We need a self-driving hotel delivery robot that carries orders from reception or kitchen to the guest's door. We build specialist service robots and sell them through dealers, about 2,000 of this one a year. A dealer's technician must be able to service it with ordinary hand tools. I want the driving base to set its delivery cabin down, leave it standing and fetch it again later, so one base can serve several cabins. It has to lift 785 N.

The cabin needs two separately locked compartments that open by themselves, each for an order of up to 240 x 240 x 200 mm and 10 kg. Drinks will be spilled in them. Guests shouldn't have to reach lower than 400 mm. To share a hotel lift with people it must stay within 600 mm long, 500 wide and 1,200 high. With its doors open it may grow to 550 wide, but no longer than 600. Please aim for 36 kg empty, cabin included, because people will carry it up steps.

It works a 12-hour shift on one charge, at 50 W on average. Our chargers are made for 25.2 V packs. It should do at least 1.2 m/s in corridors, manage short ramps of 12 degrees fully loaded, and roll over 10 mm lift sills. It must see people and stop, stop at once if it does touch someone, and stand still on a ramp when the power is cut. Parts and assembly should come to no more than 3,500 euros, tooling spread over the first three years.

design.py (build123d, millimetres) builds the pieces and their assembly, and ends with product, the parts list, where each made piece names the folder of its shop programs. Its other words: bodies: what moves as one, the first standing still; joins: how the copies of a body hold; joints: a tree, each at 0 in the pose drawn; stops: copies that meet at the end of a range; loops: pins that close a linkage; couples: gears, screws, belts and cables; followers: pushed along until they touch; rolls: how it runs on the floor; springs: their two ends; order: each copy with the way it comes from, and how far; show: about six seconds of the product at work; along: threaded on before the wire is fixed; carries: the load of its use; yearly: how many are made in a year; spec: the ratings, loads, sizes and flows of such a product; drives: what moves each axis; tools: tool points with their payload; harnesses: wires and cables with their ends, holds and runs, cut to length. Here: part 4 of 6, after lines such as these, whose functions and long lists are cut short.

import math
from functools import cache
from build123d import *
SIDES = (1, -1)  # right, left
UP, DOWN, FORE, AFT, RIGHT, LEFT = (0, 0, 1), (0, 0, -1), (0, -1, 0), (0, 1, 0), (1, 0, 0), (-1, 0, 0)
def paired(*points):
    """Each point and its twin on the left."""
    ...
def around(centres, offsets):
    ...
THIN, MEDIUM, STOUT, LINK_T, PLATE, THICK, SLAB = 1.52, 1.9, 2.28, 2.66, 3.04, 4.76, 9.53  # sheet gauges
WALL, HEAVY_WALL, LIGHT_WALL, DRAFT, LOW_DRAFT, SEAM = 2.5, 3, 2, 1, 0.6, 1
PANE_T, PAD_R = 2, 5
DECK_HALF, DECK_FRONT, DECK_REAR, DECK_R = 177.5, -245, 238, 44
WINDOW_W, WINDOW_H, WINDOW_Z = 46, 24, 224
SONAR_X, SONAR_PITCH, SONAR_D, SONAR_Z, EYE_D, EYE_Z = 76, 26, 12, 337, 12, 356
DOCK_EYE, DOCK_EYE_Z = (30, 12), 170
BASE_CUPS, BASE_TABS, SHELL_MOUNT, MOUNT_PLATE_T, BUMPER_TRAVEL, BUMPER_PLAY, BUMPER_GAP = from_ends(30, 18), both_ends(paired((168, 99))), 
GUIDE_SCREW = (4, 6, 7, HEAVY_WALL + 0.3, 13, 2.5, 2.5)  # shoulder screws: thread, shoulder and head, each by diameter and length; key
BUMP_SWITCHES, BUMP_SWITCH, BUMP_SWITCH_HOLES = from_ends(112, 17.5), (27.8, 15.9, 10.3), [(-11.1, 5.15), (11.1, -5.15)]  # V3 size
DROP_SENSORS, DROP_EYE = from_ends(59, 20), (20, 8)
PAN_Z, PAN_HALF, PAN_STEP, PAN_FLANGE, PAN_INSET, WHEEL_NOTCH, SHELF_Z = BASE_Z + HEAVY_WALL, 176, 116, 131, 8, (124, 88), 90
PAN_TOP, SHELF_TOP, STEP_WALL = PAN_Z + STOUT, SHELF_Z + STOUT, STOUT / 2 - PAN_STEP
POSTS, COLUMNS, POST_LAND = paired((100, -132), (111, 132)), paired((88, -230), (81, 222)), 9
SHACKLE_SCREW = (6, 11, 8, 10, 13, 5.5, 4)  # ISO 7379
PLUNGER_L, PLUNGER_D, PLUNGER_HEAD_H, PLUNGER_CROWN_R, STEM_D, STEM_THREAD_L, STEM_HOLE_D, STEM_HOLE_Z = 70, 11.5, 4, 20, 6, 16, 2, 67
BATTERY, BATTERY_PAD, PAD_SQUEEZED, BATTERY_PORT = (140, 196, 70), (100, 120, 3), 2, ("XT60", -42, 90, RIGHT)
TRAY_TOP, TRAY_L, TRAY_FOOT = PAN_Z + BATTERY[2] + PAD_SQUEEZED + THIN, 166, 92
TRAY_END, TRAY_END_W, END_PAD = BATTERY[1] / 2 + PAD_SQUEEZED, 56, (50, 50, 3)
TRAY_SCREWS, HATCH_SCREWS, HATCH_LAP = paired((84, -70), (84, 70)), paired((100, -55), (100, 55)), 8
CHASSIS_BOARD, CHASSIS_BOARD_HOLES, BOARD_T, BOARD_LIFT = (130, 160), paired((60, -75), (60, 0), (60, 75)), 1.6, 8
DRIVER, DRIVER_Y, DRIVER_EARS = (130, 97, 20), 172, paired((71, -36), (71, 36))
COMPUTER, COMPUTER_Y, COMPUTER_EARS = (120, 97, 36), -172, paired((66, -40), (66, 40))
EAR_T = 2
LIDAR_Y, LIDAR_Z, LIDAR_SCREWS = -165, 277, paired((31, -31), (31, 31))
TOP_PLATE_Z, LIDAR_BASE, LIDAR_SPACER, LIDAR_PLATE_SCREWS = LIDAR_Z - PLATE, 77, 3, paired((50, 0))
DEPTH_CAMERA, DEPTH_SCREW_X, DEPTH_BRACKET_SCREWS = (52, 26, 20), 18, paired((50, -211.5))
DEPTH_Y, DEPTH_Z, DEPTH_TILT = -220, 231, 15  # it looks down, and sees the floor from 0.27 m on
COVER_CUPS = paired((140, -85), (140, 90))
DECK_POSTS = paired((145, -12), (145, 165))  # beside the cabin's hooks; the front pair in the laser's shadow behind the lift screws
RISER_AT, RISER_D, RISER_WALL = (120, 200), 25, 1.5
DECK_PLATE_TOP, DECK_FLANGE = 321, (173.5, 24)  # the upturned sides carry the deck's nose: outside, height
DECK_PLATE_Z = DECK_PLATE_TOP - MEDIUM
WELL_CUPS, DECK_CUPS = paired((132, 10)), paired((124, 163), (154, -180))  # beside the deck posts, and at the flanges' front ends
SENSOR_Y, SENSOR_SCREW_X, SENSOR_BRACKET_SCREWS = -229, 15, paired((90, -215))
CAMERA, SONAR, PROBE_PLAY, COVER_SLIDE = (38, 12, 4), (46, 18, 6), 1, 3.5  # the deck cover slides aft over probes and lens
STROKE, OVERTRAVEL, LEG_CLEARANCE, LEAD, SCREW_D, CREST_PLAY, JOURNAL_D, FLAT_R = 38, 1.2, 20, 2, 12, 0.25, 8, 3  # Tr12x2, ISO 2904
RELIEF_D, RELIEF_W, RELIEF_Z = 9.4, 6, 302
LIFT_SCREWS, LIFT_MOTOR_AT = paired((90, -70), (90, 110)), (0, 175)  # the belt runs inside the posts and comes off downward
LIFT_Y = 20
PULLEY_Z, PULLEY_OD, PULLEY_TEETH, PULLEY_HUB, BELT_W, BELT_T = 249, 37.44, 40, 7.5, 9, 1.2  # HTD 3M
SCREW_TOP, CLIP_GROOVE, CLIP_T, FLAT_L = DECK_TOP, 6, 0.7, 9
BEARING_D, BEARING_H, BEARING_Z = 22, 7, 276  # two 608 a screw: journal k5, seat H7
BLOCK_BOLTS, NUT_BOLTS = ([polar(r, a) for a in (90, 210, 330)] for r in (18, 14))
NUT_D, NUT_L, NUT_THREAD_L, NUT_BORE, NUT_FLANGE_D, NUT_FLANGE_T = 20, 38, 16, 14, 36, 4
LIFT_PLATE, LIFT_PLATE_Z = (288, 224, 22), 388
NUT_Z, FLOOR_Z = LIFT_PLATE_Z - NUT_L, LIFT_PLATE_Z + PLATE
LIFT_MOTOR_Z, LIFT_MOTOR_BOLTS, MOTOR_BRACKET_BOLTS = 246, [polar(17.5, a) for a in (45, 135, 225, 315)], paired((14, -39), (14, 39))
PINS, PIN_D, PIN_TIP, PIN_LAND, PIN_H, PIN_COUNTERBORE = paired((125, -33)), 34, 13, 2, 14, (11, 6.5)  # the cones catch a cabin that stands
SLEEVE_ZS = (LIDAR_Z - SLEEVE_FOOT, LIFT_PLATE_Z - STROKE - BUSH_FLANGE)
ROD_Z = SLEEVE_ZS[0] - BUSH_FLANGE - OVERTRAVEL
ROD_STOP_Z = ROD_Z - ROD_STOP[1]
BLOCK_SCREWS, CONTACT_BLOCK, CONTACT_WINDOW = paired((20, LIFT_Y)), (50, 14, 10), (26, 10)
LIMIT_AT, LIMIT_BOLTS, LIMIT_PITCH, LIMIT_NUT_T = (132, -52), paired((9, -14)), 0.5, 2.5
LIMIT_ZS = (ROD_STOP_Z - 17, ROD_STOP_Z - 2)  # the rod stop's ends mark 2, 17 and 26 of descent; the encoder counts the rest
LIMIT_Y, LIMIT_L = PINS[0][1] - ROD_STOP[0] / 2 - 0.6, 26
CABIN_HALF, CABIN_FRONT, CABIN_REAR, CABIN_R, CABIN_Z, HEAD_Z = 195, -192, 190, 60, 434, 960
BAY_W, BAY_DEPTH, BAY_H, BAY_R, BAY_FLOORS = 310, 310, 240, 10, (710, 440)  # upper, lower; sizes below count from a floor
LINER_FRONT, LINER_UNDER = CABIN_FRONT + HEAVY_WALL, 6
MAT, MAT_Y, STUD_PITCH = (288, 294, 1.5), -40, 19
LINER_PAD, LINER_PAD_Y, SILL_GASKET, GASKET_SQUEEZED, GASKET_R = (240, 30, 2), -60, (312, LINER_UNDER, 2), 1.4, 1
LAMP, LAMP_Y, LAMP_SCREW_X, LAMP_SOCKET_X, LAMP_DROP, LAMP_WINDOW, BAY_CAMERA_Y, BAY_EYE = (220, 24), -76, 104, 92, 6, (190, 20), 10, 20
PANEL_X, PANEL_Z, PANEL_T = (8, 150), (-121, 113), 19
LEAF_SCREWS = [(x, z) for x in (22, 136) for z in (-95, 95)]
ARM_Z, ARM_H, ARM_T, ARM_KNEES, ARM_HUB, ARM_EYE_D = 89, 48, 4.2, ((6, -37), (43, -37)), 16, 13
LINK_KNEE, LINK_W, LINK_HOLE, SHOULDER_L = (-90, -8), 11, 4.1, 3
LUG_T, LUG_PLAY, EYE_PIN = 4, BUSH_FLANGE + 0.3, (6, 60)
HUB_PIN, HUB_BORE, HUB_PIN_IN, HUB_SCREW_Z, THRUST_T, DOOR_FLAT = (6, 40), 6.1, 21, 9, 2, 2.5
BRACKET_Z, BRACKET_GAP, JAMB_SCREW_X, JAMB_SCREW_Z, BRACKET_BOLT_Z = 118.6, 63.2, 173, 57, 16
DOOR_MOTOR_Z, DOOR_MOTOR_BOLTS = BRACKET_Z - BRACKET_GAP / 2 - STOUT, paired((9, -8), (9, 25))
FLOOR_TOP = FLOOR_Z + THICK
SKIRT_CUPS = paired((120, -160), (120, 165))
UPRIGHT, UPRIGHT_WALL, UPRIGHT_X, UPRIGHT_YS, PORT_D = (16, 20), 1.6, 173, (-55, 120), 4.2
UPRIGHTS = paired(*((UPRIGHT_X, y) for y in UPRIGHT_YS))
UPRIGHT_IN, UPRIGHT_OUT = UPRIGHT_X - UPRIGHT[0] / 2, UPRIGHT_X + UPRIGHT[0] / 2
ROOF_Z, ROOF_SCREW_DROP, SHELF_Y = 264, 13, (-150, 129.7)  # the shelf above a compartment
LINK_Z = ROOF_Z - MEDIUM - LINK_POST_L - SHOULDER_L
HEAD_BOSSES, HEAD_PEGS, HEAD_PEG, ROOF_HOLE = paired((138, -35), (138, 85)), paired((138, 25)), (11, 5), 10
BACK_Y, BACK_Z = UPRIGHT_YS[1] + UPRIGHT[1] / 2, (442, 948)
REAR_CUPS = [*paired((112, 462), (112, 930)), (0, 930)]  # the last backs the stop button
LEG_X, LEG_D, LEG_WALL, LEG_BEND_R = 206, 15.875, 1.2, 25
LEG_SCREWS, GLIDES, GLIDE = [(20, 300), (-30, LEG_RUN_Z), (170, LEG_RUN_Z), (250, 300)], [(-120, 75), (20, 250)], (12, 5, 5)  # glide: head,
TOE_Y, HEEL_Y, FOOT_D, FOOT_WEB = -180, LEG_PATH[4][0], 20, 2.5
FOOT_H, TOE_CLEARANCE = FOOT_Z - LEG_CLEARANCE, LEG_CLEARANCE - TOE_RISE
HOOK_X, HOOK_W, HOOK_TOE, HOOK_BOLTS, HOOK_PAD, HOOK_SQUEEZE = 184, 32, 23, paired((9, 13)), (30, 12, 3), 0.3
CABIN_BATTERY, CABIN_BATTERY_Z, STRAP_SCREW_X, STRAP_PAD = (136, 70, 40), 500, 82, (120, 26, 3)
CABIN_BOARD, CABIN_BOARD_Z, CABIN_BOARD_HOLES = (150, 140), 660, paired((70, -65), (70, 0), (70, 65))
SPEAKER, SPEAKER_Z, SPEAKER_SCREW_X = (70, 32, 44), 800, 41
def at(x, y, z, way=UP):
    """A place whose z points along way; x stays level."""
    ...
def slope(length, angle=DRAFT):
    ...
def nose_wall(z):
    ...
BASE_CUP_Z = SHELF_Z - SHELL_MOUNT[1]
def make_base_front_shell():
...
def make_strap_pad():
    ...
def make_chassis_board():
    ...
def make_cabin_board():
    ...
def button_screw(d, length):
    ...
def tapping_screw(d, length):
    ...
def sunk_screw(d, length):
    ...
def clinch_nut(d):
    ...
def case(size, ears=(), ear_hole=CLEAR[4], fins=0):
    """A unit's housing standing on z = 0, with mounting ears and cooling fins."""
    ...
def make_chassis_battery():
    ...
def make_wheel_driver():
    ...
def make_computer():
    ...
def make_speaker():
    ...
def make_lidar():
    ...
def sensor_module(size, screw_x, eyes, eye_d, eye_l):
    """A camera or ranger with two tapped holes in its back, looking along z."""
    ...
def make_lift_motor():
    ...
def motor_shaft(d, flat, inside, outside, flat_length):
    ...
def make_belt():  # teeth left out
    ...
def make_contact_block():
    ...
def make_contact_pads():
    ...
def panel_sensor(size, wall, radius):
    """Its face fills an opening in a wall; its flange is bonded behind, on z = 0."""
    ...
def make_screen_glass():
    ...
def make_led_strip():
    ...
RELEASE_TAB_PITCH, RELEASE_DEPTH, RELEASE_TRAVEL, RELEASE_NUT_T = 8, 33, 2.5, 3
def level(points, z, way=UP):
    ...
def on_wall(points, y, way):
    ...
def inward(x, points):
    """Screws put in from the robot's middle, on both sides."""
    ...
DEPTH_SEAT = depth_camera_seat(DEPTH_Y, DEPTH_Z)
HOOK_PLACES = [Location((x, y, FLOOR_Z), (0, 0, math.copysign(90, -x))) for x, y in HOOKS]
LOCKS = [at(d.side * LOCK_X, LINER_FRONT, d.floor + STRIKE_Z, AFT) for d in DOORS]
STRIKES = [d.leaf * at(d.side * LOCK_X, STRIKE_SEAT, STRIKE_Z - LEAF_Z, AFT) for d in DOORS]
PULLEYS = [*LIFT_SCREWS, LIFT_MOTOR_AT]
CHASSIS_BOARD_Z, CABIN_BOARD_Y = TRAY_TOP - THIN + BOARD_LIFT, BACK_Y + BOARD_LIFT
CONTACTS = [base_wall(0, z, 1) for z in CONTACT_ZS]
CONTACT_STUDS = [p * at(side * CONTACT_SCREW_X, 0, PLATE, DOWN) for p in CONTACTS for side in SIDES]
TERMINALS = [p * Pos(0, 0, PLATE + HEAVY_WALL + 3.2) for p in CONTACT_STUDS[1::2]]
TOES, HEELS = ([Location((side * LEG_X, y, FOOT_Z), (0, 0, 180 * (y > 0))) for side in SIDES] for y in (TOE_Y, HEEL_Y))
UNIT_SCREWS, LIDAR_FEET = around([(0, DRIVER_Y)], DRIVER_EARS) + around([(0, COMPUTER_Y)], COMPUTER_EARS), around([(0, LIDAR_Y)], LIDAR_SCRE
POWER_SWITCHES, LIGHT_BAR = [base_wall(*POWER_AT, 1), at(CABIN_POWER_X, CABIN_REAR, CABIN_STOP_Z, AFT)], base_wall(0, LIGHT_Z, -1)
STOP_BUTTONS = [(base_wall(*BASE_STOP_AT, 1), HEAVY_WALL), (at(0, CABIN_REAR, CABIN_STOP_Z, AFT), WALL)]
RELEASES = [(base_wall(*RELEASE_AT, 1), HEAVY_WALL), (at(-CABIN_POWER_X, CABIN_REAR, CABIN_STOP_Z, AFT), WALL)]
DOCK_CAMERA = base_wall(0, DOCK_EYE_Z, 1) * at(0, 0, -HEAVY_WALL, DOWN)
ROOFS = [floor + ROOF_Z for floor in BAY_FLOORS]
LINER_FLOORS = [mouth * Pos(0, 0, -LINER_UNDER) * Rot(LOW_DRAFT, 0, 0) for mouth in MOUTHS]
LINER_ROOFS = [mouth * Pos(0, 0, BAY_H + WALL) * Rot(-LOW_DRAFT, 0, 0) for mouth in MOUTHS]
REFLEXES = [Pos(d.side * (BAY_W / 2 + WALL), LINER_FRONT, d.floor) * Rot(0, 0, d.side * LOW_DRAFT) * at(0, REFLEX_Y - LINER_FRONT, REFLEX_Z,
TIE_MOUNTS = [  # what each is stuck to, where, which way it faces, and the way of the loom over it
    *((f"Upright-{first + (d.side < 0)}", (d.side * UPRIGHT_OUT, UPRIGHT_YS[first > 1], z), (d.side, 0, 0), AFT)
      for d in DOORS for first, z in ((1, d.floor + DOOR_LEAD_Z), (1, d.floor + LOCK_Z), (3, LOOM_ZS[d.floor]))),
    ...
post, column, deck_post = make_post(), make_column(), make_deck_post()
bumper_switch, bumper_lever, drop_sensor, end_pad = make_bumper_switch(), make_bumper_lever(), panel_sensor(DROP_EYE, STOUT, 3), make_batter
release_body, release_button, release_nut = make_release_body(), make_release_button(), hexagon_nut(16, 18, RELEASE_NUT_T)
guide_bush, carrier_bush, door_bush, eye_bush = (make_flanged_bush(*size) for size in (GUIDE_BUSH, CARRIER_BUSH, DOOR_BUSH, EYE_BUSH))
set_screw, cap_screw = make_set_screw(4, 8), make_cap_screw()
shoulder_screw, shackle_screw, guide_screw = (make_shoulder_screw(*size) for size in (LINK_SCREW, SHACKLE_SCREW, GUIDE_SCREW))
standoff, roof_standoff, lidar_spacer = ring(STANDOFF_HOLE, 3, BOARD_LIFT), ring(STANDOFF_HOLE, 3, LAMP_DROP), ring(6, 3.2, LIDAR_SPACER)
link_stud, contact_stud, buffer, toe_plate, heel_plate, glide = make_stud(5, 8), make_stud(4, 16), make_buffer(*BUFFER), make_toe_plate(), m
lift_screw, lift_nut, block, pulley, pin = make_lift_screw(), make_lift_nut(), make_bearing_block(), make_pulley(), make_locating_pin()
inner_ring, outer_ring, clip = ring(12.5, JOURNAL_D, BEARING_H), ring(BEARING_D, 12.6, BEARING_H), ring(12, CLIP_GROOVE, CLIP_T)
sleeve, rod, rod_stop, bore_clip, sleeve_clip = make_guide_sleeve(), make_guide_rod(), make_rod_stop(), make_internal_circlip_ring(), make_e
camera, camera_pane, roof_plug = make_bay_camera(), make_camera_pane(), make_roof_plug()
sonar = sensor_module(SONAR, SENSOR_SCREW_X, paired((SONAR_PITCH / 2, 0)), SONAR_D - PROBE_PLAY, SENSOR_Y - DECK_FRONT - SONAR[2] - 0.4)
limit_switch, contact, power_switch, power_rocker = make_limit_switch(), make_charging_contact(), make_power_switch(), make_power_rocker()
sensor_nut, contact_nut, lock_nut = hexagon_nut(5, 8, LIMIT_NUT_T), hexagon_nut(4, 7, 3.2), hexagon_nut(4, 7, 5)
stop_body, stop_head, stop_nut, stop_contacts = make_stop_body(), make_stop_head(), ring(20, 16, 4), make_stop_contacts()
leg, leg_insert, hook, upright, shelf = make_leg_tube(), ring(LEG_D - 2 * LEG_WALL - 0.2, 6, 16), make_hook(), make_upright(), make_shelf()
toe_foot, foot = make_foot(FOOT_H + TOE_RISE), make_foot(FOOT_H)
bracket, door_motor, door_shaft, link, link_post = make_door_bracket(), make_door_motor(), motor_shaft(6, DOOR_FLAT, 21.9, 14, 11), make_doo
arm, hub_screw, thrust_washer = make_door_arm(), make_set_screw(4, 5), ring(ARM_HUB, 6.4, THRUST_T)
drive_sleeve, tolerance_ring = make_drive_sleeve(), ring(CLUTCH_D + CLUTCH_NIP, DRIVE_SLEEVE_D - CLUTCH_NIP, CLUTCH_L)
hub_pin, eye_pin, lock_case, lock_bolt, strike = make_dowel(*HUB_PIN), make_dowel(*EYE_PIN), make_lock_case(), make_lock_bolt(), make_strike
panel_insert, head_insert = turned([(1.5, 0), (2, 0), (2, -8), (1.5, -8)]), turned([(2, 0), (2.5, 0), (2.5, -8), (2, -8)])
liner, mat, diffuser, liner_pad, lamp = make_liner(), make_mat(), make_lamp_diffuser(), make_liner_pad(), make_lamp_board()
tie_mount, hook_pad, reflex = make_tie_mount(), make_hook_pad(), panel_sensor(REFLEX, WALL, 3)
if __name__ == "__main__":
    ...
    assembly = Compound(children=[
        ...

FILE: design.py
        *[p * button_screw(3, 14) for p in level(BUMP_SWITCH_SCREWS, SHELF_TOP + BUMP_SWITCH[2])],  # Bumper switch screw
        *[p * drop_sensor for p in level(DROP_SENSORS, SHELF_TOP)],  # Drop sensor
        Pos(0, 0, PAN_Z) * make_chassis_battery(),  # Chassis battery-1
        Pos(0, 0, PAN_Z - MEDIUM) * make_battery_hatch(),  # Battery hatch-1
        *[p * button_screw(4, 6) for p in level(HATCH_SCREWS, PAN_Z - MEDIUM, DOWN)],  # Hatch screw
        Pos(0, 0, TRAY_TOP - THIN - BATTERY_PAD[2]) * make_battery_pad(),  # Battery pad-1
        *[at(0, k * TRAY_END, PAN_Z + BATTERY[2] / 2, (0, -k, 0)) * end_pad for k in SIDES],  # Battery end pad
        Pos(0, 0, PAN_TOP) * make_battery_tray(),  # Battery tray-1
        *[p * button_screw(4, 6) for p in level(TRAY_SCREWS, PAN_TOP + THIN)],  # Tray screw
        *[p * standoff for p in level(CHASSIS_BOARD_HOLES, TRAY_TOP - THIN) + on_wall(CABIN_BOARD_SCREWS, BACK_Y, AFT)],  # Board standoff
        Pos(0, 0, CHASSIS_BOARD_Z) * make_chassis_board(),  # Chassis board-1

        *[p * button_screw(3, 6) for p in level(CHASSIS_BOARD_HOLES, CHASSIS_BOARD_Z + BOARD_T) + on_wall(CABIN_BOARD_SCREWS, CABIN_BOARD_Y + BOARD_T, AFT)],  # Board screw
        Pos(0, DRIVER_Y, SHELF_TOP) * make_wheel_driver(),  # Wheel driver-1
        Pos(0, COMPUTER_Y, SHELF_TOP) * make_computer(),  # Navigation computer-1
        *[p * button_screw(4, 6) for p in level(UNIT_SCREWS, SHELF_TOP + EAR_T)],  # Unit screw
        Pos(0, 0, TOP_PLATE_Z) * make_top_plate(),  # Top plate-1
        *[p * button_screw(6, 12) for p in level(POSTS + COLUMNS, LIDAR_Z)],  # Top plate screw
        Pos(0, LIDAR_Y, TOP_PLATE_Z - MEDIUM) * make_lidar_plate(),  # Lidar plate-1
        *[p * lidar_spacer for p in level(LIDAR_FEET, TOP_PLATE_Z)],  # Lidar spacer
        Pos(0, LIDAR_Y, TOP_PLATE_Z + LIDAR_SPACER) * make_lidar(),  # Lidar-1
        *[p * button_screw(3, 8) for p in level(LIDAR_FEET, TOP_PLATE_Z - MEDIUM, DOWN)],  # Lidar screw
        Pos(0, DEPTH_Y, TOP_PLATE_Z) * make_camera_bracket(),  # Camera bracket-1
        *[p * clinch_nut(4) for p in level(HANGER_SCREWS, LIDAR_Z)],  # Hanger nut
        *[p * button_screw(4, 8) for p in level(HANGER_SCREWS, TOP_PLATE_Z - MEDIUM, DOWN)],  # Hanger screw
        DEPTH_SEAT * sensor_module(DEPTH_CAMERA, DEPTH_SCREW_X, paired((12, 0)), 10, 0.5),  # Depth camera-1
        *[DEPTH_SEAT * p * button_screw(3, 6) for p in level(paired((DEPTH_SCREW_X, 0)), -MEDIUM, DOWN)],  # Depth camera screw
        *[p * lift_screw for p in level(LIFT_SCREWS, PULLEY_Z)],  # Lift screw
        *[p * inner_ring for k in (0, 1) for p in level(LIFT_SCREWS, BEARING_Z + k * BEARING_H)],  # Bearing inner ring
        *[p * outer_ring for k in (0, 1) for p in level(LIFT_SCREWS, BEARING_Z + k * BEARING_H)],  # Bearing outer ring
        *[p * clip for p in level(LIFT_SCREWS, BEARING_Z - CLIP_T)],  # Bearing clip
        *[p * bore_clip for p in level(LIFT_SCREWS, LIDAR_Z + BORE_CLIP_Z)],  # Bore circlip
        *[p * block for p in level(LIFT_SCREWS, LIDAR_Z)],  # Bearing block
        *[p * button_screw(4, 10) for p in level(around(LIFT_SCREWS, BLOCK_BOLTS), TOP_PLATE_Z, DOWN)],  # Block screw
        *[p * pulley for p in level(PULLEYS, PULLEY_Z)],  # Pulley
        *[at(x, y + FLAT_R + 8, PULLEY_Z + PULLEY_HUB / 2, AFT) * set_screw for x, y in PULLEYS],  # Pulley screw
        Pos(0, 0, PULLEY_Z + PULLEY_HUB + 1.8) * make_belt(),  # Lift belt-1
        Pos(*LIFT_MOTOR_AT, LIFT_MOTOR_Z) * make_motor_bracket(),  # Motor bracket-1
        Pos(*LIFT_MOTOR_AT, LIFT_MOTOR_Z) * make_lift_motor(),  # Lift motor-1
        Pos(*LIFT_MOTOR_AT, LIFT_MOTOR_Z) * motor_shaft(JOURNAL_D, FLAT_R, 7.9, 22, 19),  # Lift motor shaft-1
        *[p * button_screw(4, 8) for p in level(around([LIFT_MOTOR_AT], LIFT_MOTOR_BOLTS), LIFT_MOTOR_Z + MEDIUM)],  # Lift motor screw
        *[p * deck_post for p in level(DECK_POSTS, LIDAR_Z)],  # Deck post
        *[p * button_screw(6, 12) for p in level(DECK_POSTS, TOP_PLATE_Z, DOWN) + level(DECK_POSTS, DECK_PLATE_TOP)],  # Deck post screw
        Pos(*RISER_AT, TOP_PLATE_Z - 1) * make_cable_riser(),  # Cable riser-1
        *[p * sleeve for p in level(PINS, LIDAR_Z)],  # Guide sleeve
        *[p * sleeve_clip for p in level(PINS, LIDAR_Z + SLEEVE_CLIP_Z)],  # Sleeve circlip
        *[p * guide_bush for p in level(PINS, SLEEVE_ZS[0], DOWN) + level(PINS, SLEEVE_ZS[1])],  # Guide bush
        Location() * make_base_front_shell(),  # Base front shell-1
        LIGHT_BAR * make_light_bar(),  # Light bar-1
        LIGHT_BAR * Pos(0, 0, -HEAVY_WALL - 2) * make_led_strip(),  # LED strip-1
        Location() * make_base_rear_shell(),  # Base rear shell-1
        DOCK_CAMERA * panel_sensor(DOCK_EYE, HEAVY_WALL, 3),  # Docking camera-1
        *[p * button_screw(4, 6) for p in level(BASE_CUPS, BASE_CUP_Z - WALL, DOWN)],  # Base screw
        *[p * guide_screw for p in level(BASE_TABS, PAN_Z, DOWN)],  # Shell guide screw
        *[p * contact for p in CONTACTS],  # Charging contact
        *[p * contact_stud for p in CONTACT_STUDS],  # Contact stud
        *[p * Pos(0, 0, PLATE + HEAVY_WALL) * contact_nut for p in CONTACT_STUDS],  # Contact nut
        *[p * lock_nut for p in TERMINALS],  # Terminal nut
        *[p * power_switch for p in POWER_SWITCHES],  # Power switch
        *[p * power_rocker for p in POWER_SWITCHES],  # Power rocker
        *[p * stop_body for p, wall in STOP_BUTTONS],  # Emergency stop body
        *[p * stop_head for p, wall in STOP_BUTTONS],  # Emergency stop button
        *[p * Pos(0, 0, -wall - 4) * stop_nut for p, wall in STOP_BUTTONS],  # Emergency stop nut
        *[p * stop_contacts for p, wall in STOP_BUTTONS],  # Emergency stop contacts
        *[p * release_body for p, wall in RELEASES],  # Brake release switch
        *[p * release_button for p, wall in RELEASES],  # Brake release button
        *[p * Pos(0, 0, -wall - RELEASE_NUT_T) * release_nut for p, wall in RELEASES],  # Brake release nut
        Location() * make_base_cover(),  # Base cover-1
        nose_wall(WINDOW_Z) * Pos(0, 0, -WALL - PANE_T) * make_base_window(),  # Base window-1
        *[p * clinch_nut(4) for p in level(COVER_CUPS, TOP_PLATE_Z, DOWN) + level(WELL_CUPS + DECK_CUPS, DECK_PLATE_Z, DOWN)],  # Cover nut
        *[p * button_screw(4, 8) for p in level(COVER_CUPS, LIDAR_Z + WALL) + level(WELL_CUPS + DECK_CUPS, DECK_PLATE_TOP + WALL) + level(SKIRT_CUPS, FLOOR_TOP + WALL)],  # Cover screw
        Pos(0, 0, DECK_PLATE_Z) * make_deck_plate(),  # Deck plate-1
        Pos(0, SENSOR_Y, DECK_PLATE_TOP) * make_sensor_bracket(),  # Sensor bracket-1
        *[p * sonar for p in on_wall(paired((SONAR_X, SONAR_Z)), SENSOR_Y, FORE)],  # Ultrasonic sensor
        at(0, SENSOR_Y, EYE_Z, FORE) * sensor_module(CAMERA, SENSOR_SCREW_X, [(0, 0)], EYE_D - PROBE_PLAY, SENSOR_Y - DECK_FRONT - CAMERA[2] - 0.8),  # Front camera-1
        *[p * button_screw(3, 5) for p in on_wall(SENSOR_SCREWS, SENSOR_Y + MEDIUM, AFT)],  # Sensor screw
        Location((*LIMIT_AT, TOP_PLATE_Z), (0, 0, 180)) * make_switch_bracket(),  # Switch bracket-1
        *[at(PINS[0][0], LIMIT_Y, z, FORE) * limit_switch for z in LIMIT_ZS],  # Lift proximity sensor
        *[at(PINS[0][0], y, z, way) * sensor_nut for y, way in ((LIMIT_AT[1] - MEDIUM, FORE), (LIMIT_AT[1], AFT)) for z in LIMIT_ZS],  # Sensor nut
        *[p * clinch_nut(4) for p in level(SENSOR_BRACKET_SCREWS, DECK_PLATE_TOP + MEDIUM)],  # Deck bracket nut
        *[p * button_screw(4, 6) for p in level(SENSOR_BRACKET_SCREWS, DECK_PLATE_Z, DOWN)],  # Deck bracket screw
        *[p * lift_nut for p in level(LIFT_SCREWS, NUT_Z)],  # Lift nut
        *[p * rod for p in level(PINS, ROD_Z)],  # Guide rod
        *[p * rod_stop for p in level(PINS, ROD_STOP_Z)],  # Rod stop
        *[p * button_screw(6, 35) for p in level(PINS, ROD_STOP_Z, DOWN)],  # Rod stop screw
        Location() * make_deck_cover(),  # Deck cover-1
        Pos(0, 0, LIFT_PLATE_Z) * make_lift_plate(),  # Lift plate-1
        *[p * sunk_screw(3, 8) for p in level(around(LIFT_SCREWS, NUT_BOLTS), FLOOR_Z)],  # Lift plate screw
        *[p * pin for p in level(PINS, FLOOR_Z)],  # Locating pin
        *[p * cap_screw for p in level(PINS, FLOOR_Z + PIN_H - PIN_COUNTERBORE[1])],  # Pin screw
        Pos(0, LIFT_Y, LIFT_PLATE_Z) * make_contact_block(),  # Contact block-1
        Pos(0, LIFT_Y, FLOOR_TOP) * make_contact_pads(),  # Contact pads-1
        *[p * sunk_screw(3, 8) for way in (UP, DOWN) for p in level(BLOCK_SCREWS, FLOOR_Z, way)],  # Connector screw
        Pos(0, 0, FLOOR_Z) * make_cabin_floor(),  # Cabin floor-1
        *[Pos(side * LEG_X, 0, 0) * leg for side in SIDES],  # Leg tube
        *[p * leg_insert for p in level(LEG_TOPS, FLOOR_Z, DOWN)],  # Tube insert
        *[p * button_screw(6, 20) for p in level(LEG_TOPS, FLOOR_TOP)],  # Leg screw
        *[p * toe_plate for p in TOES],  # Toe plate
        *[p * heel_plate for p in HEELS],  # Heel plate
        *[p * glide for p in inward(LEG_X - LEG_D / 2, GLIDES)],  # Leg glide
        *[p * toe_foot for p in TOES],  # Rubber toe foot
        *[p * foot for p in HEELS],  # Rubber foot
        *[p * at(0, 0, -FOOT_WEB, DOWN) * button_screw(3, 6) for p in TOES + HEELS],  # Foot screw
        Location() * make_right_leg_cover(),  # Right leg cover-1
        Location() * make_left_leg_cover(),  # Left leg cover-1
        *[p * tapping_screw(2.9, 22) for p in inward(LEG_X - LEG_D / 2, LEG_SCREWS)],  # Leg cover screw
        *[p * hook for p in HOOK_PLACES],  # Hook
        *[p * Pos(0, HOOK_PAD[1] / 2 - HOOK_TOE, -HOOK_DROP) * hook_pad for p in HOOK_PLACES],  # Hook pad
        *[p * button_screw(4, 8) for p in level(HOOK_SCREWS, FLOOR_Z - STOUT, DOWN)],  # Hook screw
        Location() * make_skirt(),  # Skirt-1
        *[p * upright for p in level(UPRIGHTS, FLOOR_TOP)],  # Upright
        *[p * sunk_screw(5, 16) for p in level(UPRIGHTS, FLOOR_Z, DOWN)],  # Upright screw
        *[Pos(0, 0, z) * shelf for z in ROOFS],  # Shelf
        *[p * tapping_screw(3.5, 13) for z in SHELF_SCREW_ZS for p in inward(UPRIGHT_IN - MEDIUM, [(y, z) for y in UPRIGHT_YS])],  # Shelf screw
        *[p * roof_standoff for z in ROOFS for p in level(ROOF_STANDOFFS, z, DOWN)],  # Roof standoff
        *[at(0, LAMP_Y, z - LAMP_DROP, DOWN) * lamp for z in ROOFS],  # Lamp board
        *[at(0, BAY_CAMERA_Y, z - LAMP_DROP, DOWN) * camera for z in ROOFS],  # Load camera
        *[p * button_screw(3, 6) for z in ROOFS for p in level(ROOF_STANDOFFS, z - LAMP_DROP - BOARD_T, DOWN)],  # Roof screw
        *[d.bracket * bracket for d in DOORS],  # Door bracket
        *[at(d.side * (UPRIGHT_OUT + STOUT), UPRIGHT_YS[0], d.floor + BRACKET_Z + k * BRACKET_BOLT_Z, (d.side, 0, 0)) * clinch_nut(4) for d in DOORS for k in SIDES],  # Bracket nut
        *[at(d.side * JAMB_SCREW_X, LINER_FRONT + STOUT, d.floor + BRACKET_Z + k * JAMB_SCREW_Z, AFT) * clinch_nut(3) for d in DOORS for k in SIDES],  # Jamb nut
        *[at(d.side * UPRIGHT_IN, UPRIGHT_YS[0], d.floor + BRACKET_Z + k * BRACKET_BOLT_Z, (-d.side, 0, 0)) * button_screw(4, 20) for d in DOORS for k in SIDES],  # Bracket screw
        *[d.pivot * Pos(0, 0, DOOR_MOTOR_Z) * door_motor for d in DOORS],  # Door motor
        *[d.arm * Pos(0, 0, DOOR_MOTOR_Z) * door_shaft for d in DOORS],  # Door motor shaft
        *[d.pivot * p * button_screw(3, 6) for d in DOORS for p in level(DOOR_MOTOR_BOLTS, DOOR_MOTOR_Z + STOUT)],  # Door motor screw
        *[d.pivot * at(0, 0, BRACKET_Z + BRACKET_GAP / 2, DOWN) * door_bush for d in DOORS],  # Pivot bush
        Location() * make_front_frame(),  # Front frame-1
        *[at(d.side * JAMB_SCREW_X, CABIN_FRONT, d.floor + BRACKET_Z + k * JAMB_SCREW_Z, FORE) * button_screw(3, 8) for d in DOORS for k in SIDES],  # Jamb screw
        *[p * lock_case for p in LOCKS],  # Door lock
        *[p * lock_bolt for p in LOCKS],  # Lock bolt
        at(0, LINER_FRONT, BAY_FLOORS[0] - LINER_UNDER / 2, AFT) * make_sill_gasket(),  # Sill gasket-1
        *[d.arm * Location((0, 0, ARM_Z + ARM_H / 2), (0, 180 * (d.side < 0), 0)) * arm for d in DOORS],  # Door arm
        *[d.arm * Pos(0, 0, ARM_Z) * drive_sleeve for d in DOORS],  # Drive sleeve
        *[d.arm * Pos(0, 0, ARM_Z) * tolerance_ring for d in DOORS],  # Tolerance ring
        *[d.arm * at(0, ARM_HUB / 2, ARM_Z + ARM_H / 2 + HUB_SCREW_Z, AFT) * hub_screw for d in DOORS],  # Hub screw
        *[d.pivot * Pos(0, 0, ARM_Z - THRUST_T) * thrust_washer for d in DOORS],  # Thrust washer
        *[d.pivot * Pos(0, 0, ARM_Z + ARM_H - HUB_PIN_IN) * hub_pin for d in DOORS],  # Pivot pin
        *[d.eye * p * eye_bush for d in DOORS for p in (at(0, 0, ARM_Z + ARM_H), at(0, 0, ARM_Z, DOWN))],  # Eye bush
        *[d.eye * Pos(0, 0, ARM_Z + (ARM_H - EYE_PIN[1]) / 2) * eye_pin for d in DOORS],  # Eye pin
        *[d.leaf * make_right_door_panel() for d in DOORS[::2]],  # Right door panel
        *[d.leaf * make_left_door_panel() for d in DOORS[1::2]],  # Left door panel
        *[d.link_eye * Pos(0, 0, LINK_Z) * panel_insert for d in DOORS],  # Panel insert
        *[d.link_pivot * at(0, 0, ROOF_Z, DOWN) * link_stud for d in DOORS],  # Link stud
        *[d.link_pivot * at(0, 0, ROOF_Z - MEDIUM, DOWN) * link_post for d in DOORS],  # Link post
        *[d.link * link for d in DOORS],  # Door link
        *[p * shoulder_screw for d in DOORS for p in (d.link_pivot * at(0, 0, LINK_Z + SHOULDER_L, DOWN), d.link_eye * Pos(0, 0, LINK_Z))],  # Link screw
        DOORS[0].skin * make_door_skin_a(),  # Upper right door skin-1
        DOORS[1].skin * make_door_skin_b(),  # Upper left door skin-1
        DOORS[2].skin * make_door_skin_b(),  # Lower right door skin-1
        DOORS[3].skin * make_door_skin_a(),  # Lower left door skin-1
        *[p * panel_insert for p in STRIKES],  # Strike insert
        *[p * strike for p in STRIKES],  # Lock strike
        *[d.leaf * at(d.side * x, PANEL_T, z, AFT) * tapping_screw(2.9, 9.5) for d in DOORS for x, z in LEAF_SCREWS],  # Door screw
        Location() * make_right_side_shell(),  # Right side shell-1
        Location() * make_left_side_shell(),  # Left side shell-1
        *[p * tapping_screw(3.5, 13) for p in on_wall(SIDE_SCREWS, TAB_Y + WALL / 2 - slope(TONGUE_X - UPRIGHT_X, LOW_DRAFT), AFT)],  # Side screw
        Location() * make_head_shell(),  # Head shell-1
        *[p * head_insert for p in level(HEAD_BOSSES, ROOFS[0], DOWN)],  # Head insert
        *[p * button_screw(4, 8) for p in level(HEAD_BOSSES, ROOFS[0] - MEDIUM, DOWN)],  # Head screw
        screen_place() * make_screen_glass(),  # Touchscreen-1
        *[Pos(0, 0, floor) * liner for floor in BAY_FLOORS],  # Liner
        *[p * Pos(0, MAT_Y - LINER_FRONT, WALL) * mat for p in LINER_FLOORS],  # Mat
        *[p * Pos(0, LINER_PAD_Y - LINER_FRONT, -LINER_PAD[2]) * liner_pad for p in LINER_FLOORS],  # Liner pad
        *[p * Pos(0, LAMP_Y - LINER_FRONT, 0) * diffuser for p in LINER_ROOFS],  # Lamp diffuser
        *[p * Pos(0, BAY_CAMERA_Y - LINER_FRONT, 0) * camera_pane for p in LINER_ROOFS],  # Camera pane
        *[p * at(x, y - LINER_FRONT, -WALL, DOWN) * roof_plug for p in LINER_ROOFS for x, y in HEAD_BOSSES],  # Roof plug
        *[p * reflex for p in REFLEXES],  # Reflex sensor
        at(0, BACK_Y + THIN, 0, FORE) * make_back_panel(),  # Back panel-1
        *[p * tapping_screw(3.5, 9.5) for p in on_wall(BACK_SCREWS, BACK_Y + THIN, AFT)],  # Back panel screw
        *[p * button_screw(4, 20) for p in on_wall(LINER_SCREWS, CABIN_FRONT + BAY_DEPTH, FORE)],  # Liner screw
        *[p * lock_nut for p in on_wall(LINER_SCREWS, BACK_Y + THIN, AFT)],  # Liner nut
        *[p * clinch_nut(4) for p in on_wall(STRAP_SCREWS + SPEAKER_SCREWS + REAR_CUPS, BACK_Y, FORE)],  # Back panel nut
        at(0, BACK_Y + THIN, CABIN_BATTERY_Z, AFT) * case(CABIN_BATTERY),  # Cabin battery-1
        at(0, BACK_Y + THIN + CABIN_BATTERY[2] + PAD_SQUEEZED, CABIN_BATTERY_Z, FORE) * make_strap_pad(),  # Strap pad-1
        at(0, BACK_Y + THIN, CABIN_BATTERY_Z, AFT) * make_battery_strap(),  # Battery strap-1
        *[p * button_screw(4, 6) for p in on_wall(STRAP_SCREWS, BACK_Y + 2 * THIN, AFT)],  # Strap screw
        at(0, BACK_Y + THIN, SPEAKER_Z, AFT) * make_speaker(),  # Speaker-1
        *[p * button_screw(4, 6) for p in on_wall(SPEAKER_SCREWS, BACK_Y + THIN + EAR_T, AFT)],  # Speaker screw
        at(0, CABIN_BOARD_Y, CABIN_BOARD_Z, AFT) * make_cabin_board(),  # Cabin board-1
        Location() * make_rear_shell(),  # Rear shell-1
        *[p * button_screw(4, 8) for p in on_wall(REAR_CUPS, BACK_Y + THIN + WALL, AFT)],  # Rear shell screw
        *[Location(Plane(place, along, face)) * tie_mount for _, place, face, along in TIE_MOUNTS],  # Tie mount
    ])


# ---------------------------------------------------------------- the product

def each(piece, first, last=None):
    """Copies 1 to first of a piece, or first to last."""
    return [f"{piece}-{k}" for k in (range(first, last + 1) if last else range(1, first + 1))]


def share(piece, k, count):
    """The k-th set of count copies."""
    return each(piece, (k - 1) * count + 1, k * count)


def made(name, material, finish, folder=None, **more):
    return {name: {"folder": folder or name.lower().replace(" ", "_"), "material": material, "finish": finish, **more}}


def unit(what, material, finish, grams, threads=None, **more):
    return {"bought": what, "material": material, "finish": finish, "grams": grams, **({"threads": threads} if threads else {}), **more}


def thread(d, points, start, end, male=False, pitch=None):
    return [{"male": male, "d": d, "pitch": pitch or PITCH[d], "from": [x, y, start], "to": [x, y, end]} for x, y in points]


def put(copies, way, travel=None):
    return {"put": [copies] if isinstance(copies, str) else copies, "from": way, "travel": travel or 30}


def led(copy, *moves):
    return {"put": [copy], "path": moves}


def group(name, first, *steps):
    return {"group": name, "steps": [{"put": [first]}, *steps]}


def from_inside(piece, first, count):
    """Screws of the right side, then of the left."""
    return [put(each(piece, first, first + count - 1), LEFT), put(each(piece, first + count, first + 2 * count - 1), RIGHT)]


def hinge(name, on, place, axis, **more):
    return {"name": name, "type": "hinge", "on": on, "moves": name, "at": place, "axis": axis, **more}


def slide(name, on, place, axis, travel, **more):
    return {"name": name, "type": "slide", "on": on, "moves": name, "at": place, "axis": axis, "range": travel, **more}


def spot(place, x=0, y=0, z=0):
    return tuple((place * Pos(x, y, z)).position)


def pointing(place, x=0, y=0, z=0):
    return tuple(Vector(spot(place, x, y, z)) - place.position)


PITCH, CENTRE, FOUR = {3: 0.5, 4: 0.7, 5: 0.8, 6: 1, 8: 1.25}, [(0, 0)], range(1, 5)
WHITE, BLUE, SHEET_ALU, BAR_ALU, STEEL = "#ece9e0 plastic", "#27407c plastic", "aluminium 5052-H32", "aluminium 6061-T6", "steel DC01"
HANDS = {1: "right", -1: "left"}
CASTOR = "low-noise swivel castor, grey rubber wheel 75 x 24, plate 60 x 60, 97 high, 50 kg"
HUB_MOTOR = "brushless hub servo motor 165 x 40, 24 V 150 W, 5.5 N m, 12 N m peak, Hall sensors, 1024-line encoder and built-in spring-applied brake of 8 N m, 0.4 A"
LIFT_MOTOR = "DC gear motor 24 V 40 W 2.3 A with 42 mm planetary gearbox, 110 rpm, 2.7 N m, Hall encoder and suppression capacitors"
DOOR_MOTOR = "worm gear motor 24 V 10 rpm, 1 N m, 46 x 32, shaft 6 mm, with Hall encoder and suppression capacitors"
DOOR_LOCK = "cabinet lock with solenoid actuator 12 V 0.35 A, sprung fork bolt, 5 mm throw, holds 300 N, with door switch"
PROXIMITY = "inductive proximity limit sensor M5 x 0.5, 26 long, with its two nuts, range 1.5 mm, 12 V 10 mA, NPN output for 100 mA"
STOP_BUTTON, ROCKER = "mushroom emergency stop switch, hole 16, head 30, twist release, 2 NC, 3 A, solder tabs", "round rocker switch for 3 mm panels, hole 20, on-off, 6 A 250 V"
RELEASE, RUBBER_MOUNT = "panel push button switch 16 mm, momentary, flush, 3 A", "rubber buffer mount 15 x 15 M4, stud 10 mm and tapped hole, 9 N/mm in shear"
MICROSWITCH = "sealed lever microswitch V3 with leads, lever 26 mm, break contact, gold, 0.1 A"
LOCKED_SCREWS = {
    "ISO7380 M3x5": ["Sensor screw"], "ISO7380 M3x8": ["Lidar screw", "Jamb screw"], "ISO7380 M3x14": ["Bumper switch screw"],
    "ISO7380 M3x6": ["Board screw", "Depth camera screw", "Roof screw", "Door motor screw", "Foot screw"],
    "ISO7380 M4x6": ["Tray screw", "Hatch screw", "Unit screw", "Deck bracket screw", "Strap screw", "Speaker screw", "Base screw"],
    "ISO7380 M4x8": ["Lift motor screw", "Hanger screw", "Cover screw", "Head screw", "Rear shell screw", "Hook screw"],
    "ISO7380 M4x10": ["Block screw"], "ISO7380 M4x20": ["Bracket screw", "Liner screw"], "ISO7380 M5x10": ["Castor screw"], "ISO7380 M5x12": ["Pivot block screw"],
    "ISO7380 M6x12": ["Pan screw", "Top plate screw", "Deck post screw"], "ISO7380 M6x20": ["Cap screw", "Leg screw"], "ISO7380 M6x35": ["Rod stop screw"], "ISO4762 M6x20": ["Pin screw", "Castor arm screw"],
    "ISO10642 M3x8": ["Lift plate screw", "Connector screw"], "ISO10642 M5x16": ["Upright screw"], "ISO4026 M4x8": ["Pulley screw", "Carrier pin screw"], "ISO4026 M4x5": ["Hub screw"]}
STANDARD = {
    **{f"{size} with nylon locking patch": names for size, names in LOCKED_SCREWS.items()},
    "TAPPING 2.9x9.5": ["Door screw"], "TAPPING 2.9x22": ["Leg cover screw"], "TAPPING 3.5x9.5": ["Back panel screw"], "TAPPING 3.5x13": ["Shelf screw", "Side screw"],
    "ISO4032 M4": ["Contact nut"], "ISO10511 M4": ["Terminal nut", "Liner nut"], "ISO7040 M6": ["Plunger nut"],
    "CLINCH M3": ["Jamb nut"], "CLINCH M4": ["Pan nut", "Cover nut", "Hanger nut", "Deck bracket nut", "Bracket nut", "Back panel nut"],
    "STANDOFF M3x8": ["Board standoff"], "STANDOFF M3x6": ["Roof standoff"], "STUD M5x8": ["Link stud"], "STUD M4x16": ["Contact stud"],
    "INSERT M3x8": ["Panel insert", "Strike insert"], "INSERT M4x8": ["Head insert"], "ISO2338 6x40": ["Pivot pin"], "ISO2338 10x55": ["Carrier pin"],
    "BEARING 608": ["Bearing inner ring", "Bearing outer ring"], "DIN6799 6": ["Bearing clip"]}

pieces = {name: {"bought": size} for size, names in STANDARD.items() for name in names}

for names, material, finish in (
        (("Base front shell", "Base rear shell", "Base cover", "Deck cover"), "PC-ABS", WHITE),
        (("Skirt", "Right leg cover", "Left leg cover", "Right side shell", "Left side shell", "Rear shell", "Front frame", "Head shell", "Right door panel", "Left door panel"), "ABS", WHITE),
        (("Liner",), "ABS", "white plastic"), (("Mat",), "silicone", "#dfe6e8 plastic"), (("Door arm",), "aluminium 6063-T6", "black anodised"),
        (("Light bar",), "PC", "#f4f6ff plastic"), (("Base window",), "acrylic", "black plastic"), (("Lamp diffuser", "Camera pane"), "acrylic", "clear"), (("Cable riser",), "PVC", "black plastic"),
        (("Pan", "Camera bracket", "Sensor bracket", "Switch bracket", "Motor bracket", "Hook"), STEEL, "zinc steel"),
        (("Axle cap", "Leg tube", "Toe plate", "Heel plate", "Door bracket", "Rod stop"), "mild steel S235", "zinc steel"), (("Door link",), "steel C45", "blackened steel"),
        (("Battery tray", "Battery hatch", "Top plate", "Lidar plate", "Deck plate", "Lift plate", "Cabin floor", "Shelf", "Back panel", "Battery strap"), SHEET_ALU, "aluminium"),
        (("Wheel carrier", "Castor rocker", "Front castor arm", "Rear castor arm", "Shackle", "Pivot block"), BAR_ALU, "aluminium"),
        (("Post", "Column", "Deck post", "Bearing block", "Guide sleeve", "Link post"), BAR_ALU, "aluminium"), (("Upright",), "aluminium 6063-T6", "aluminium"),
        (("Guide rod", "Locating pin"), "stainless steel 303", "stainless steel"), (("Drive sleeve",), "sintered steel", "steel"), (("Charging contact",), "copper", "nickel"),
        (("Stop pad", "Hook pad"), "rubber EPDM", "black rubber"), (("Battery pad", "Battery end pad", "Strap pad", "Liner pad", "Sill gasket"), "foam", "black foam"),
        (("Chassis board", "Cabin board", "Lamp board"), "FR4", "green plastic")):
    for name in names:
        pieces |= made(name, material, finish)
for name, finish, folder in (("Upper right", WHITE, "a"), ("Upper left", WHITE, "b"), ("Lower right", BLUE, "b"), ("Lower left", BLUE, "a")):
    pieces |= made(f"{name} door skin", "ABS", finish, f"door_skin_{folder}")
pieces |= made("Spring plunger", "aluminium 7075-T6", "black anodised", threads=thread(STEM_D, CENTRE, PLUNGER_L - STEM_THREAD_L, PLUNGER_L, True))
pieces |= made("Suspension spring", "spring steel", "blackened spring steel")
pieces |= made("Lift screw", "steel C45", "steel", threads=thread(SCREW_D, CENTRE, THREAD_FROM + RELIEF_W, SCREW_L, True, LEAD))
pieces |= made("Lift nut", "phosphor bronze", "bronze", threads=thread(SCREW_D, CENTRE, 0, NUT_THREAD_L, False, LEAD))
pieces |= {
    "Castor plate": unit(CASTOR, "zinc steel", "zinc steel", 86), "Castor fork": unit(CASTOR, "zinc steel", "zinc steel", 125), "Castor wheel": unit(CASTOR, "rubber", "grey", 80),
    "Hub motor stator": unit(HUB_MOTOR, "steel", "steel", 1700), "Hub motor rotor": unit(HUB_MOTOR, "aluminium", "black paint", 850), "Tyre": unit(HUB_MOTOR, "rubber", "black rubber", 340),
    "Guide bush": unit("flanged plain bush 12.7 x 15 x 9, flange 22, plastic", "filled pa6 with solid lubricant", "dark grey plastic", 1),
    "Carrier bush": unit("flanged plain bush 10 x 12 x 10, flange 18, plastic", "filled pa6 with solid lubricant", "dark grey plastic", 0.7),
    "Pivot bush": unit("flanged plain bush 6 x 10 x 6, flange 14, oiled sintered bronze", "sintered bronze", "bronze", 2.5),
    "Eye bush": unit("flanged plain bush 6 x 8 x 6, flange 12, plastic", "filled pa6 with solid lubricant", "dark grey plastic", 0.3),
    "Shackle bush": unit("plain sleeve bush 8 x 10 x 8, plastic", "filled pa6 with solid lubricant", "dark grey plastic", 0.3),
    "Shackle screw": unit("shoulder screw 8 x 10, M6, ISO 7379, 12.9, with locking patch", "alloy steel 12.9", "blackened steel", 11.5, thread(6, CENTRE, 0, -SHACKLE_SCREW[1], True)),
    "Bore circlip": unit("bore circlip DIN 472 22 x 1, groove 23 x 1.1", "spring steel", "blackened spring steel", 1, flexible=True),
    "Sleeve circlip": unit("shaft circlip DIN 471 20 x 1.2, groove 19 x 1.3", "spring steel", "blackened spring steel", 1.3, flexible=True),
    "Chassis battery": unit("lithium-ion battery pack 7S6P 25.2 V 20 Ah, 30 A, with protection board, thermistor and keyed XT60 socket", "lithium-ion cells in PVC", "#2060c0 plastic", 2400),
    "Cabin battery": unit("lithium-ion battery pack 7S2P 25.2 V 6 Ah, with protection board, charge limiter, thermistor and keyed XT30 plug", "lithium-ion cells in PVC", "#2060c0 plastic", 750),
    "Wheel driver": unit("two-channel brushless servo driver 24 V, 2 x 15 A, CAN", "aluminium", "black paint", 430),
    "Navigation computer": unit("fanless navigation computer 12 V 15 W with IMU, Wi-Fi and cellular aerials", "aluminium", "dark grey paint", 450),
    "Lidar": unit("360 degree lidar scanner 77 x 77 x 40, 5 V 2 W, USB", "PC", "black plastic", 190, thread(3, LIDAR_SCREWS, 0, 6)),
    "Depth camera": unit("stereo depth camera module 5 V 1.5 W, USB-C", "aluminium", "black paint", 45, thread(3, paired((DEPTH_SCREW_X, 0)), 0, 6)),
    "Front camera": unit("wide-angle camera module 5 V 0.8 W, USB", "aluminium", "black paint", 8, thread(3, paired((SENSOR_SCREW_X, 0)), 0, CAMERA[2])),
    "Ultrasonic sensor": unit("two-probe ultrasonic ranger 5 V 0.1 W, RS485", "ABS with brass inserts", "black plastic", 12, thread(3, paired((SENSOR_SCREW_X, 0)), 0, SONAR[2])),
    "Load camera": unit("fisheye board camera 5 V 0.6 W, USB", "FR4", "black plastic", 8),
    "Docking camera": unit("flush infrared docking camera 30 x 12 that reports a marker's offset, 5 V 0.3 W, RS485", "PC", "black plastic", 6),
    "Pulley": unit("timing pulley HTD 3M, 40 teeth, 9 mm belt, bore 8, hub 22", "aluminium 6061", "aluminium", 42,
                   [{"male": False, "d": 4, "pitch": PITCH[4], "from": [0, JOURNAL_D / 2, PULLEY_HUB / 2], "to": [0, 11, PULLEY_HUB / 2]}]),
    "Lift belt": unit("timing belt HTD 3M, 3 mm pitch, 9 wide, endless, 882 long, 294 teeth", "rubber", "black rubber", 19, flexible=True),
    "Lift motor": unit(LIFT_MOTOR, "steel and zinc", "steel", 702, thread(4, LIFT_MOTOR_BOLTS, 0, -8)), "Lift motor shaft": unit(LIFT_MOTOR, "steel C45", "steel", 12),
    "Lift proximity sensor": unit(PROXIMITY, "stainless steel", "steel", 4, thread(5, CENTRE, 0, LIMIT_L, True, LIMIT_PITCH)),
    "Sensor nut": unit(PROXIMITY, "stainless steel", "steel", 0.7, thread(5, CENTRE, 0, LIMIT_NUT_T, False, LIMIT_PITCH)),
    "Contact block": unit("spring-pin connector, 8 poles on twin gold pins, one pole 1.5 mm shorter, 5 A, 4 mm stroke", "PBT with brass inserts", "black plastic", 12, thread(3, paired((BLOCK_SCREWS[0][0], 0)), 0, -7)),
    "Contact pads": unit("pad connector for spring pins, 8 poles, gold, 5 A", "PBT with brass inserts", "black plastic", 12, thread(3, paired((BLOCK_SCREWS[0][0], 0)), 0, 7)),
    "LED strip": unit("rigid white LED strip 330 x 14, 12 V 3 W", "FR4", "white plastic", 10),
    "Power switch": unit(ROCKER, "pa6", "black plastic", 4.1), "Power rocker": unit(ROCKER, "pc", "black plastic", 1.6),
    "Emergency stop body": unit(STOP_BUTTON, "pa6", "black plastic", 5, thread(16, CENTRE, -9.5, -0.5, True, 1)), "Emergency stop button": unit(STOP_BUTTON, "pa6", "red plastic", 6),
    "Emergency stop nut": unit(STOP_BUTTON, "pa6", "grey plastic", 1.5, thread(16, CENTRE, 0, 4, False, 1)), "Emergency stop contacts": unit(STOP_BUTTON, "pa6", "grey plastic", 5),
    "Tube insert": unit("plain steel threaded bung M6 for 5/8 inch tube, to braze in", "mild steel S235", "zinc steel", 14, thread(6, CENTRE, 0, 16)),
    "Rubber foot": unit("screw-on rubber foot 20 x 5 with steel washer", "rubber", "black rubber", 2.5),
    "Rubber toe foot": unit("screw-on rubber foot 20 x 8 with steel washer", "rubber", "black rubber", 3.3),
    "Leg glide": unit("push-in nylon glide, head 12 x 5, barbed stem for a 5 mm hole", "PA6", "white plastic", 0.5),
    "Roof plug": unit("silicone sealing plug for a 10 mm hole, head 13", "silicone", "white plastic", 0.7),
    "Door motor": unit(DOOR_MOTOR, "zinc alloy", "zinc alloy", 155, thread(3, DOOR_MOTOR_BOLTS, 0, -5)), "Door motor shaft": unit(DOOR_MOTOR, "steel", "steel", 8.6),
    "Eye pin": unit("hinge pin 6 x 60, ground, knurled at its upper end only", "stainless steel", "stainless steel", 13),
    "Thrust washer": unit("nylon washer 6.4 x 16 x 2", "PA6", "black plastic", 0.4),
    "Lidar spacer": unit("aluminium round spacer M3 x 3, plain, outside 6", "aluminium", "aluminium", 0.2),
    "Shell buffer": unit("rubber buffer 15 x 15 M4, one stud 10 mm", "rubber", "black rubber", 6, thread(4, CENTRE, 0, -10, True)),
    "Shell mount": unit(RUBBER_MOUNT, "rubber", "black rubber", 5.3, thread(4, CENTRE, 0, -10, True)),
    "Shell mount plate": unit(RUBBER_MOUNT, "zinc steel", "zinc steel", 2.3, thread(4, CENTRE, 0, MOUNT_PLATE_T)),
    "Shell guide screw": unit("low-head shoulder screw 7 x 3.3, M4, head 13, with locking patch", "stainless steel", "stainless steel", 4, thread(4, CENTRE, 0, -GUIDE_SCREW[1], True)),
    "Bumper switch": unit(MICROSWITCH, "pbt", "black plastic", 6.1), "Bumper switch lever": unit(MICROSWITCH, "stainless steel 304", "stainless steel", 0.6),
    "Drop sensor": unit("flush infrared time-of-flight drop sensor 20 x 8, 12 V 15 mA, open collector, on while it sees the floor", "PC", "black plastic", 3),
    "Brake release switch": unit(RELEASE, "stainless steel 304", "stainless steel", 13.7, thread(16, CENTRE, 0, -15, True, 1)),
    "Brake release button": unit(RELEASE, "stainless steel 304", "stainless steel", 2.3),
    "Brake release nut": unit(RELEASE, "nickel brass", "nickel", 2.4, thread(16, CENTRE, 0, RELEASE_NUT_T, False, 1)),
    "Link screw": unit("low-head shoulder screw 4 x 3, M3, with locking patch", "alloy steel 12.9", "blackened steel", 1.1, thread(3, CENTRE, 0, -4, True)),
    "Door lock": unit(DOOR_LOCK, "zinc alloy", "zinc alloy", 42), "Lock bolt": unit(DOOR_LOCK, "steel", "steel", 2),
    "Lock strike": unit("mushroom strike pin for a cabinet lock, head 8, M3, with locking patch", "stainless steel", "stainless steel", 2, thread(3, CENTRE, 0, -6, True)),
    "Tolerance ring": unit("corrugated tolerance ring 12 x 10 as a slip clutch, 1.5 N m", "stainless spring steel 301", "stainless steel", 0.6),
    "Reflex sensor": unit("flush infrared reflex sensor 36 x 22, 5 V 20 mA, open collector", "PC", "#2c4a55 plastic", 8),
    "Touchscreen": unit("10.1 inch 1920 x 1080 touch panel computer 12 V 8 W with Wi-Fi and amplifier", "glass", "black plastic", 520),
    "Tie mount": unit("self-adhesive cable tie mount 13 x 13", "PA6", "white plastic", 0.3),
    "Speaker": unit("boxed loudspeaker 4 ohm 3 W", "ABS", "black plastic", 60)}

# Bodies, joints and joins
SWITCH_PARTS = ("Power switch", "Emergency stop body", "Emergency stop nut", "Emergency stop contacts", "Brake release switch", "Brake release nut")
bodies = {"chassis": [], "lift": ["Lift plate-1", "Contact block-1", *each("Lift nut", 4), *each("Lift plate screw", 12), *each("Locating pin", 2), *each("Pin screw", 2), *each("Connector screw", 2),
                                  *each("Guide rod", 2), *each("Rod stop", 2), *each("Rod stop screw", 2)],
          "lift motor": ["Lift motor shaft-1", "Pulley-5", "Pulley screw-5"], "chassis rocker": ["Power rocker-1"], "cabin rocker": ["Power rocker-2"],
          "chassis stop": ["Emergency stop button-1"], "cabin stop": ["Emergency stop button-2"], "chassis release": ["Brake release button-1"], "cabin release": ["Brake release button-2"],
          "front bumper": ["Base front shell-1", "Light bar-1", "LED strip-1", "Tie mount-17"],
          "rear bumper": ["Base rear shell-1", "Docking camera-1", *each("Charging contact", 2), *each("Contact stud", 4), *each("Contact nut", 4), *each("Terminal nut", 2),
                          *each("Tie mount", 18, 21), *(f"{name}-1" for name in SWITCH_PARTS)]}
bodies["cabin"] = [copy for name, *numbers in (
    ("Cabin floor", 1), ("Contact pads", 1), ("Connector screw", 3, 4), ("Leg tube", 2), ("Tube insert", 4), ("Leg screw", 4), ("Toe plate", 2), ("Heel plate", 2), ("Rubber toe foot", 2), ("Rubber foot", 2), ("Foot screw", 4),
    ("Right leg cover", 1), ("Left leg cover", 1), ("Leg cover screw", 8), ("Leg glide", 4), ("Hook", 4), ("Hook pad", 4), ("Hook screw", 8), ("Skirt", 1), ("Cover screw", 11, 14),
    ("Upright", 4), ("Upright screw", 4), ("Shelf", 2), ("Shelf screw", 8), ("Roof standoff", 8), ("Lamp board", 2), ("Load camera", 2), ("Roof screw", 8),
    ("Door bracket", 4), ("Bracket nut", 8), ("Bracket screw", 8), ("Door motor", 4), ("Door motor screw", 16), ("Pivot bush", 4),
    ("Front frame", 1), ("Jamb nut", 8), ("Jamb screw", 8), ("Door lock", 4), ("Sill gasket", 1), ("Camera pane", 2), ("Roof plug", 8),
    ("Link stud", 4), ("Link post", 4), ("Right side shell", 1), ("Left side shell", 1), ("Side screw", 6), ("Head shell", 1), ("Head insert", 4), ("Head screw", 4), ("Touchscreen", 1),
    ("Liner", 2), ("Mat", 2), ("Liner pad", 2), ("Lamp diffuser", 2), ("Reflex sensor", 4), ("Back panel", 1), ("Back panel screw", 6), ("Liner screw", 4), ("Liner nut", 4), ("Back panel nut", 9),
    ("Cabin battery", 1), ("Battery strap", 1), ("Strap pad", 1), ("Strap screw", 2), ("Speaker", 1), ("Speaker screw", 2), ("Cabin board", 1), ("Board standoff", 7, 12), ("Board screw", 7, 12),
    ("Rear shell", 1), ("Rear shell screw", 5), ("Tie mount", 12), ("Tie mount", 22, 22), *((name, 2, 2) for name in SWITCH_PARTS)) for copy in each(name, *numbers)]
LIFT_TURNS = 360 * STROKE / LEAD
joints = [slide("lift", "chassis", (*LIFT_SCREWS[0], NUT_Z), UP, [-STROKE, OVERTRAVEL]),
          hinge("lift motor", "chassis", (*LIFT_MOTOR_AT, LIFT_MOTOR_Z), UP, range=[-360 * OVERTRAVEL / LEAD, LIFT_TURNS]),
          # The cabin stays on its legs while the lift sinks the rest of its stroke
          slide("cabin", "lift", (*PINS[0], FLOOR_Z), UP, [0, STROKE - TOE_CLEARANCE], lifts_off=True, after={"lift motor": LIFT_TURNS})]
stops = [{"joint": "lift", "at": OVERTRAVEL, "between": ["Rod stop-1", "Guide bush-1"]}, {"joint": "lift", "at": -STROKE, "between": ["Lift plate-1", "Guide bush-3"]}]
couples = [{"follows": f"lift screw {k}", "drive": "lift motor", "between": [f"Pulley-{k}", "Pulley-5"], "belt": "Lift belt-1"} for k in FOUR]
couples += [{"follows": "lift", "drive": f"lift screw {k}", "ratio": -LEAD / 360, "between": [f"Lift nut-{k}", f"Lift screw-{k}"]} for k in FOUR]
drives = [{"joint": "lift motor", "by": ["Lift motor-1", "Lift motor shaft-1"], "rated": 1.3, "peak": 1.8, "speed": 600}]  # 1.2 N m lifts 785 N at 3.3 mm/s; the bridge's 1.6 A set the peak
loops, followers, springs = [], [], []
# Screen, light bar, panes, sensors, pads and tie mounts are bonded with acrylic foam tape, and the inserts are set by heat.
joins = [["Light bar-1", "Base front shell-1", "glue"], ["LED strip-1", "Light bar-1", "glue"], ["Base window-1", "Base cover-1", "glue"], ["Cable riser-1", "Top plate-1", "glue"],
         ["Strap pad-1", "Battery strap-1", "glue"], *([nut, "Pan-1", "press"] for nut in each("Pan nut", 24)), *([nut, "Top plate-1", "press"] for nut in each("Hanger nut", 10)),
         *([nut, "Sensor bracket-1", "press"] for nut in each("Deck bracket nut", 2)), ["Docking camera-1", "Base rear shell-1", "glue"], ["Sill gasket-1", "Front frame-1", "glue"],
         *([stud, f"Charging contact-{k}", "press"] for k in (1, 2) for stud in share("Contact stud", k, 2)),
         *([foam, "Battery tray-1", "glue"] for foam in ("Battery pad-1", *each("Battery end pad", 2))),
         ["Power switch-1", "Base rear shell-1", "snap"], ["Power switch-2", "Rear shell-1", "snap"], ["Touchscreen-1", "Head shell-1", "glue"],
         *([nut, "Top plate-1", "press"] for nut in each("Cover nut", 4)), *([nut, "Deck plate-1", "press"] for nut in each("Cover nut", 5, 10)),
         *([post, plate, "press"] for k, plate in enumerate(("Battery tray-1", "Back panel-1"), 1) for post in share("Board standoff", k, 6)),
         *([f"Tie mount-{k}", host, "glue"] for k, (host, *_) in enumerate(TIE_MOUNTS, 1)),
         *([nut, "Back panel-1", "press"] for nut in each("Back panel nut", 9))]
